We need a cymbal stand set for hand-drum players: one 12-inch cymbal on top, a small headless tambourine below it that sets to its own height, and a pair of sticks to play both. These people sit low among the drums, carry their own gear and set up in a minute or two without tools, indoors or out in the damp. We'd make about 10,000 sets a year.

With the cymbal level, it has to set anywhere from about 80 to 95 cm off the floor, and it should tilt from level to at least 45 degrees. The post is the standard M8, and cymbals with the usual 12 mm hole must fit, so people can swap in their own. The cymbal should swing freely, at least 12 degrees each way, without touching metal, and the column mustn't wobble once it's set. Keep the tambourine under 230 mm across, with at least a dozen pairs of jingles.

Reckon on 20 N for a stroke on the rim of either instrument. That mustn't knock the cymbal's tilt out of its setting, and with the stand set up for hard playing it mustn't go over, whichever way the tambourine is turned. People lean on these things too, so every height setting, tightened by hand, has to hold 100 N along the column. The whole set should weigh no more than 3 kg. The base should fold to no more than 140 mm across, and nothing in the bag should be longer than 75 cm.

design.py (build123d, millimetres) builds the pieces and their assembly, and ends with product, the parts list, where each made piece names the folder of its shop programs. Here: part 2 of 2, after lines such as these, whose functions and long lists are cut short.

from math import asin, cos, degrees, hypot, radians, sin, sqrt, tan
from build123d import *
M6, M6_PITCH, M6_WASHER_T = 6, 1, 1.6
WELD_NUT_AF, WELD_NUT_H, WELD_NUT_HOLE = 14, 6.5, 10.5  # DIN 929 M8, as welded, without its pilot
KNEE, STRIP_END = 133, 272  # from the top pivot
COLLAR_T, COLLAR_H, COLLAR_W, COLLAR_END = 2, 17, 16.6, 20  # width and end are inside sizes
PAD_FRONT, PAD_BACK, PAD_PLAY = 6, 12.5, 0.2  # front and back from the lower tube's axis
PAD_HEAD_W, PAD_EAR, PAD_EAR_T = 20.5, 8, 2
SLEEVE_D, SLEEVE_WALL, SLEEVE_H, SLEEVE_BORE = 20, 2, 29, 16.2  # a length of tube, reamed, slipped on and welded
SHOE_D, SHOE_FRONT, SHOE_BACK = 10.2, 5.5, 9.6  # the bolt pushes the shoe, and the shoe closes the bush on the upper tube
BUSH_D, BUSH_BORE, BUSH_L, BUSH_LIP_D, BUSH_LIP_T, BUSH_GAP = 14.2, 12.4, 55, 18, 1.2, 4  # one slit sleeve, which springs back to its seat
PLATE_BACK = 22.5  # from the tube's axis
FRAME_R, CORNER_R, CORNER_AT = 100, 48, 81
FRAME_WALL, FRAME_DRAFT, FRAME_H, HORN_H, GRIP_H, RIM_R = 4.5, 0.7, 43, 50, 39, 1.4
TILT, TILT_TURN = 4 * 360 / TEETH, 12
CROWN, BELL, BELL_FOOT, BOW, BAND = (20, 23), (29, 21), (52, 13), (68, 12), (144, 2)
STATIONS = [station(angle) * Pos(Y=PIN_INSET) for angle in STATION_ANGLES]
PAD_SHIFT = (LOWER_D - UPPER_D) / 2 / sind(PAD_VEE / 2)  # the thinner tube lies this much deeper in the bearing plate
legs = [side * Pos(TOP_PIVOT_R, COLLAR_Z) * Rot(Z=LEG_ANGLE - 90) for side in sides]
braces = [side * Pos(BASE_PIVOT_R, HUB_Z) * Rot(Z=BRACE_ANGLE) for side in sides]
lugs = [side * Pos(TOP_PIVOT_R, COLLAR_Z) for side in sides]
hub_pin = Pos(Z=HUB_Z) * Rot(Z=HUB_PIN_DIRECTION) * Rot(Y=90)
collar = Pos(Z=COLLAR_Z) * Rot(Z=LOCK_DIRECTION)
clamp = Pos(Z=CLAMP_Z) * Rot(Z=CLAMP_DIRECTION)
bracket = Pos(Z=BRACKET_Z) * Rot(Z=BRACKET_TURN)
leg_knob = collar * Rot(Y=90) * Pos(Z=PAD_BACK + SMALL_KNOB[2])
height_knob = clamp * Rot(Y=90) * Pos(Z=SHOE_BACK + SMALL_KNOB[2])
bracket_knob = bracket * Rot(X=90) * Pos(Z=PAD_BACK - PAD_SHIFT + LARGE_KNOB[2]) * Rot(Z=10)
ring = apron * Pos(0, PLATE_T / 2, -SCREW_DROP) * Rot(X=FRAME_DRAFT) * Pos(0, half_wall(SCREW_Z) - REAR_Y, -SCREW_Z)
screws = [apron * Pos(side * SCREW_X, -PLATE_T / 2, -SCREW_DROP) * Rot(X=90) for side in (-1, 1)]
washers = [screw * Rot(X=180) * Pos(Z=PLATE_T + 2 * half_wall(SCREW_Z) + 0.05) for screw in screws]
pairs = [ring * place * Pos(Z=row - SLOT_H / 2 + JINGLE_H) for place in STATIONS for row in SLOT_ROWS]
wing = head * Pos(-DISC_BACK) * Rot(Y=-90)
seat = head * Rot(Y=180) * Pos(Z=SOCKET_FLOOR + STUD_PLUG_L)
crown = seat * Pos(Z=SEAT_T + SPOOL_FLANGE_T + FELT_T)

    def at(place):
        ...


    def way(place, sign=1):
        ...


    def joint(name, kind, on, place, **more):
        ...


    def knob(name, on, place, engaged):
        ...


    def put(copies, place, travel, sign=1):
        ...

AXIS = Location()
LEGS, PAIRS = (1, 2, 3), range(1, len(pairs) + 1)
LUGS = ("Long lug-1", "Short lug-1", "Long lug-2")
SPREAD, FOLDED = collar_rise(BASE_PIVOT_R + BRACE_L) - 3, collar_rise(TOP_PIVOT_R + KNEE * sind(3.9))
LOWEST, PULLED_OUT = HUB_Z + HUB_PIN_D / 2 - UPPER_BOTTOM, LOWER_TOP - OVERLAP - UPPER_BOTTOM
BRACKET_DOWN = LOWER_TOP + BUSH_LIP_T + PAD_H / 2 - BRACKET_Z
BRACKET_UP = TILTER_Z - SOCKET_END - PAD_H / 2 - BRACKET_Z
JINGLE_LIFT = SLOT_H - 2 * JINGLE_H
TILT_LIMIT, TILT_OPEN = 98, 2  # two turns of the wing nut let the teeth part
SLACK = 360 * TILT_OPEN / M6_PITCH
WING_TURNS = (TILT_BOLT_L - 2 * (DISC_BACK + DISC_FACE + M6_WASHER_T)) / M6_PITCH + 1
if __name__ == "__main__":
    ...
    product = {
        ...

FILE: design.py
        "joins": [
            ["Hub pin-1", "Base hub-1", "press"], ["Hub pin-1", "Lower tube-1", "press"],
            # TIG fillets; the nut's pilot faces outward, and a pin through the shoe's hole lines up tube, collar and nut
            ["Height collar-1", "Lower tube-1", "weld"], ["Weld nut-3", "Height collar-1", "weld"],
            ["Guide bush-1", "Lower tube-1", "snap"],
            *[[lug, "Leg collar-1", "weld"] for lug in LUGS],  # fillets, in a jig
            *[[f"Foot-{(n + 1) // 2}", f"Leg strip-{n}", "press"] for n in range(1, 7)],
            *[[f"Small knob-{n}", f"Small knob bolt-{n}", "overmould"] for n in (1, 2)],
            ["Large knob-1", "Large knob bolt-1", "overmould"],
            ["Saddle-1", "Bracket plate-1", "weld"],  # a fillet weld outside each leg
            ["Weld nut-1", "Bracket plate-1", "weld"], ["Weld nut-2", "Leg collar-1", "weld"],  # projection welds
            *[[f"Jingle pin-{n + 1}", "Tambourine frame-1", "press"] for n in range(len(STATIONS))],
            ["Upper tube-1", "Tilter half-1", "press"], ["Cymbal stud-1", "Tilter half-2", "press"],  # knurled
            *[[f"Stick-{n}", "Tambourine frame-1", "rests"] for n in (1, 2)],  # taken up to play
        ],
        "joints": [
            knob("leg knob", "collar", leg_knob, COLLAR_END - PAD_BACK),
            joint("collar", "slide", "base", collar, range=[SPREAD, FOLDED], after={"leg knob": 180}, lifted=True,
                  holds_by=["Bearing plate-1", "Lower tube-1"]),
            *[joint(f"leg {n}", "hinge", "collar", legs[n - 1]) for n in LEGS],
            *[joint(f"brace {n}", "hinge", "base", braces[n - 1]) for n in LEGS],
            knob("height knob", "base", height_knob, SLEEVE_D / 2 + WELD_NUT_H - SHOE_BACK),
            # The column and the tambourine both swivel all round. Nothing stops the column on its way out: its range ends at 60 of overlap.
            joint("column", "turn-slide", "base", clamp, range={"slide": [LOWEST, PULLED_OUT]}, after={"height knob": 180}, comes_out=True,
                  holds_by=["Guide bush-1", "Upper tube-1"]),
            knob("bracket knob", "tambourine", bracket_knob, PLATE_BACK - PAD_BACK + PAD_SHIFT),
            joint("tambourine", "turn-slide", "column", bracket, range={"slide": [BRACKET_DOWN, BRACKET_UP]},
                  after={"bracket knob": 180, "tilter.turn": -TILT}, holds_by=["Bearing plate-2", "Upper tube-1"]),
            joint("wing nut", "screw", "column", wing, pitch=M6_PITCH, range=[0, 360 * WING_TURNS], comes_out=True),
            joint("tilter", "turn-slide", "column", wing, range={"slide": [0, TILT_OPEN], "turn": [-TILT_LIMIT - TILT, TILT_LIMIT - TILT]},
                  after={"wing nut": SLACK, "tilter.slide": TILT_OPEN}, holds_by=["Tilter half-1", "Tilter half-2"]),
            # The cymbal lies loose on its felt, rocks every way and spins; here it rocks about one axis and takes the felt along
            joint("cymbal", "hinge", "tilter", crown * Rot(Y=90), range=[-15, 15], flexes="Felt-1"),
            # Each jingle hops, rocks and spins on its pin by itself; here a pair lifts as one
            *[joint(f"jingles {n}", "slide", "tambourine", pairs[n - 1], range=[0, JINGLE_LIFT], holds_by="load") for n in PAIRS],
        ],
        "loops": [{"between": [f"leg {n}", f"brace {n}"], "at": at(legs[n - 1] * Pos(KNEE)), "axis": way(legs[n - 1])} for n in LEGS],
        "stops": [
            {"joint": "collar", "at": SPREAD, "between": ["Brace-1", "Base hub-1"]},
            {"joint": "collar", "at": FOLDED, "between": ["Leg strip-2", "Base hub-1"]},
            {"joint": "column.slide", "at": LOWEST, "between": ["Upper tube-1", "Hub pin-1"]},
            {"joint": "tambourine.slide", "at": BRACKET_DOWN, "between": ["Bearing plate-2", "Guide bush-1"]},
            {"joint": "tambourine.slide", "at": BRACKET_UP, "between": ["Bearing plate-2", "Tilter half-1"]},
            *[{"joint": "tilter.turn", "at": side * TILT_LIMIT - TILT, "between": ["Cymbal-1", "Upper tube-1"]} for side in (-1, 1)],
            *[{"joint": f"jingles {n}", "at": lift, "between": [f"Jingle-{k}", "Tambourine frame-1"]}
              for n in PAIRS for lift, k in ((0, 2 * n - 1), (JINGLE_LIFT, 2 * n))],
        ],
        "order": [  # each knob is moulded over its bolt, not put on it
            {"put": ["Lower tube-1"]}, put(["Height collar-1"], AXIS, 35), put(["Weld nut-3"], height_knob, 10),
            {"group": "collar", "steps": [
                {"put": ["Leg collar-1"]}, {"put": ["Weld nut-2"], "path": [way(leg_knob, -3), [0, 0, 25]]},
                *[put([lug], place * Rot(Y=90), 10) for lug, place in zip(LUGS, lugs)],
                {"put": ["Bearing plate-1"], "path": [way(leg_knob, 0.8 - PAD_EAR), [0, 0, 25]]}]},
            put(["@collar"], AXIS, 220, -1), put(["Base hub-1"], AXIS, 25, -1), put(["Hub pin-1"], hub_pin, 25),
            *[step for n in LEGS for step in (
                put([f"Brace-{n}"], braces[n - 1], 15), put([f"Rivet washer-{n + 6}"], braces[n - 1], 3, -1), put([f"Base rivet-{n}"], braces[n - 1], 15),
                *[put([f"Leg strip-{k}"], legs[n - 1] * Rot(Y=90), 12) for k in (2 * n - 1, 2 * n)],
                put([f"Rivet washer-{2 * n - 1}", f"Rivet washer-{2 * n}"], legs[n - 1], 3, -1),
                put([f"Leg rivet-{2 * n - 1}", f"Leg rivet-{2 * n}"], legs[n - 1], 12), put([f"Foot-{n}"], legs[n - 1] * Rot(Y=90), 30))],
            {"group": "leg knob", "steps": [{"put": ["Small knob bolt-1"]}, put(["Small knob-1"], leg_knob, 15)]}, put(["@leg knob"], leg_knob, 20),
            {"put": ["Clamp shoe-1"], "path": [way(height_knob, -BUSH_D / 2), [0, 0, 35]]},
            put(["Guide bush-1"], AXIS, 60),
            {"group": "tambourine", "steps": [
                {"group": "bracket", "steps": [{"put": ["Bracket plate-1"]}, put(["Weld nut-1"], bracket_knob, 10, -1), put(["Saddle-1"], bracket_knob, 35, -1)]},
                {"put": ["Tambourine frame-1"]},
                *[put([f"Jingle-{n + 1}"], pairs[n // 2] * Rot(X=90), 30) for n in range(2 * len(pairs))],
                put([f"Jingle pin-{n + 1}" for n in range(len(STATIONS))], ring, 55),
                put(["@bracket"], ring, 70),
                put(["Frame screw-1", "Frame screw-2"], screws[0], 20), put(["Frame washer-1", "Frame washer-2"], washers[0], 12),
                put(["Frame nut-1", "Frame nut-2"], washers[0], 12),
                {"put": ["Bearing plate-2"], "path": [way(bracket_knob, -3), [0, 0, 25]]}]},
            {"group": "bracket knob", "steps": [{"put": ["Large knob bolt-1"]}, put(["Large knob-1"], bracket_knob, 15)]},
            {"group": "column", "steps": [  # the tilter is pressed on the bare tube, which stands on the press's table, clamped in a split block under the knurl
                {"put": ["Upper tube-1"]}, put(["Tilter half-1"], AXIS, 25),
                put(["@tambourine"], AXIS, 400, -1), put(["@bracket knob"], bracket_knob, 25)]},
            put(["@column"], AXIS, 300),
            {"group": "height knob", "steps": [{"put": ["Small knob bolt-2"]}, put(["Small knob-2"], height_knob, 15)]}, put(["@height knob"], height_knob, 20),
            put(["Tilter bolt-1"], wing, 75, -1),
            {"group": "head", "steps": [{"put": ["Tilter half-2"]}, put(["Cymbal stud-1"], seat, 20)]}, put(["@head"], wing, 50),
            *[put([f"{piece}-1"], wing, 20) for piece in ("Tilter washer", "Spring washer", "Wing nut")],
            *[put([f"{piece}-1"], seat, 35) for piece in ("Seat washer", "Cymbal sleeve", "Felt", "Cymbal", "Top washer", "Top nut")],
            *[put([f"Stick-{n}"], ring, 30) for n in (1, 2)],
        ],
        "show": [
            *[{"move": {"cymbal": swing, **{f"jingles {n}": lift for n in PAIRS}}, "seconds": 0.3}
              for swing, lift in ((14, 4), (-11, 0), (8, 4), (-5, 0), (2, 3), (0, 0))],
            {"move": {"height knob": 180, "wing nut": SLACK}, "seconds": 0.6},
            {"move": {"tilter.slide": TILT_OPEN}, "seconds": 0.2},
            {"move": {"column.slide": 140, "tilter.turn": -TILT}, "seconds": 1.2},
            {"move": {"column.slide": 0, "tilter.turn": 0}, "seconds": 1.2},
            {"move": {"tilter.slide": 0}, "seconds": 0.2},
            {"move": {"height knob": 0, "wing nut": 0}, "seconds": 0.6},
        ],
        "carries": [{"on": ["Tambourine frame-1"], "newtons": 20}],  # a stick's blow, taken as a steady load
        "spec": {"mates": [["Cymbal stud-1", "M8"]], "loads": [
            {"on": "Tambourine frame-1", "newtons": 20, "way": [0, 0, -1], "at": at(ring * Pos(0, -FRAME_R, FRAME_H))},
            {"on": "Cymbal-1", "newtons": 20, "way": way(crown, -1), "at": at(crown * Pos(0, -BAND[0], BAND[1] - CROWN[1]))},
            *[{"joint": f"{name} knob", "newton_metres": torque} for name, torque in (("leg", 1.5), ("height", 1.5), ("bracket", 2))],
            {"joint": "wing nut", "newton_metres": 1}]},
    }
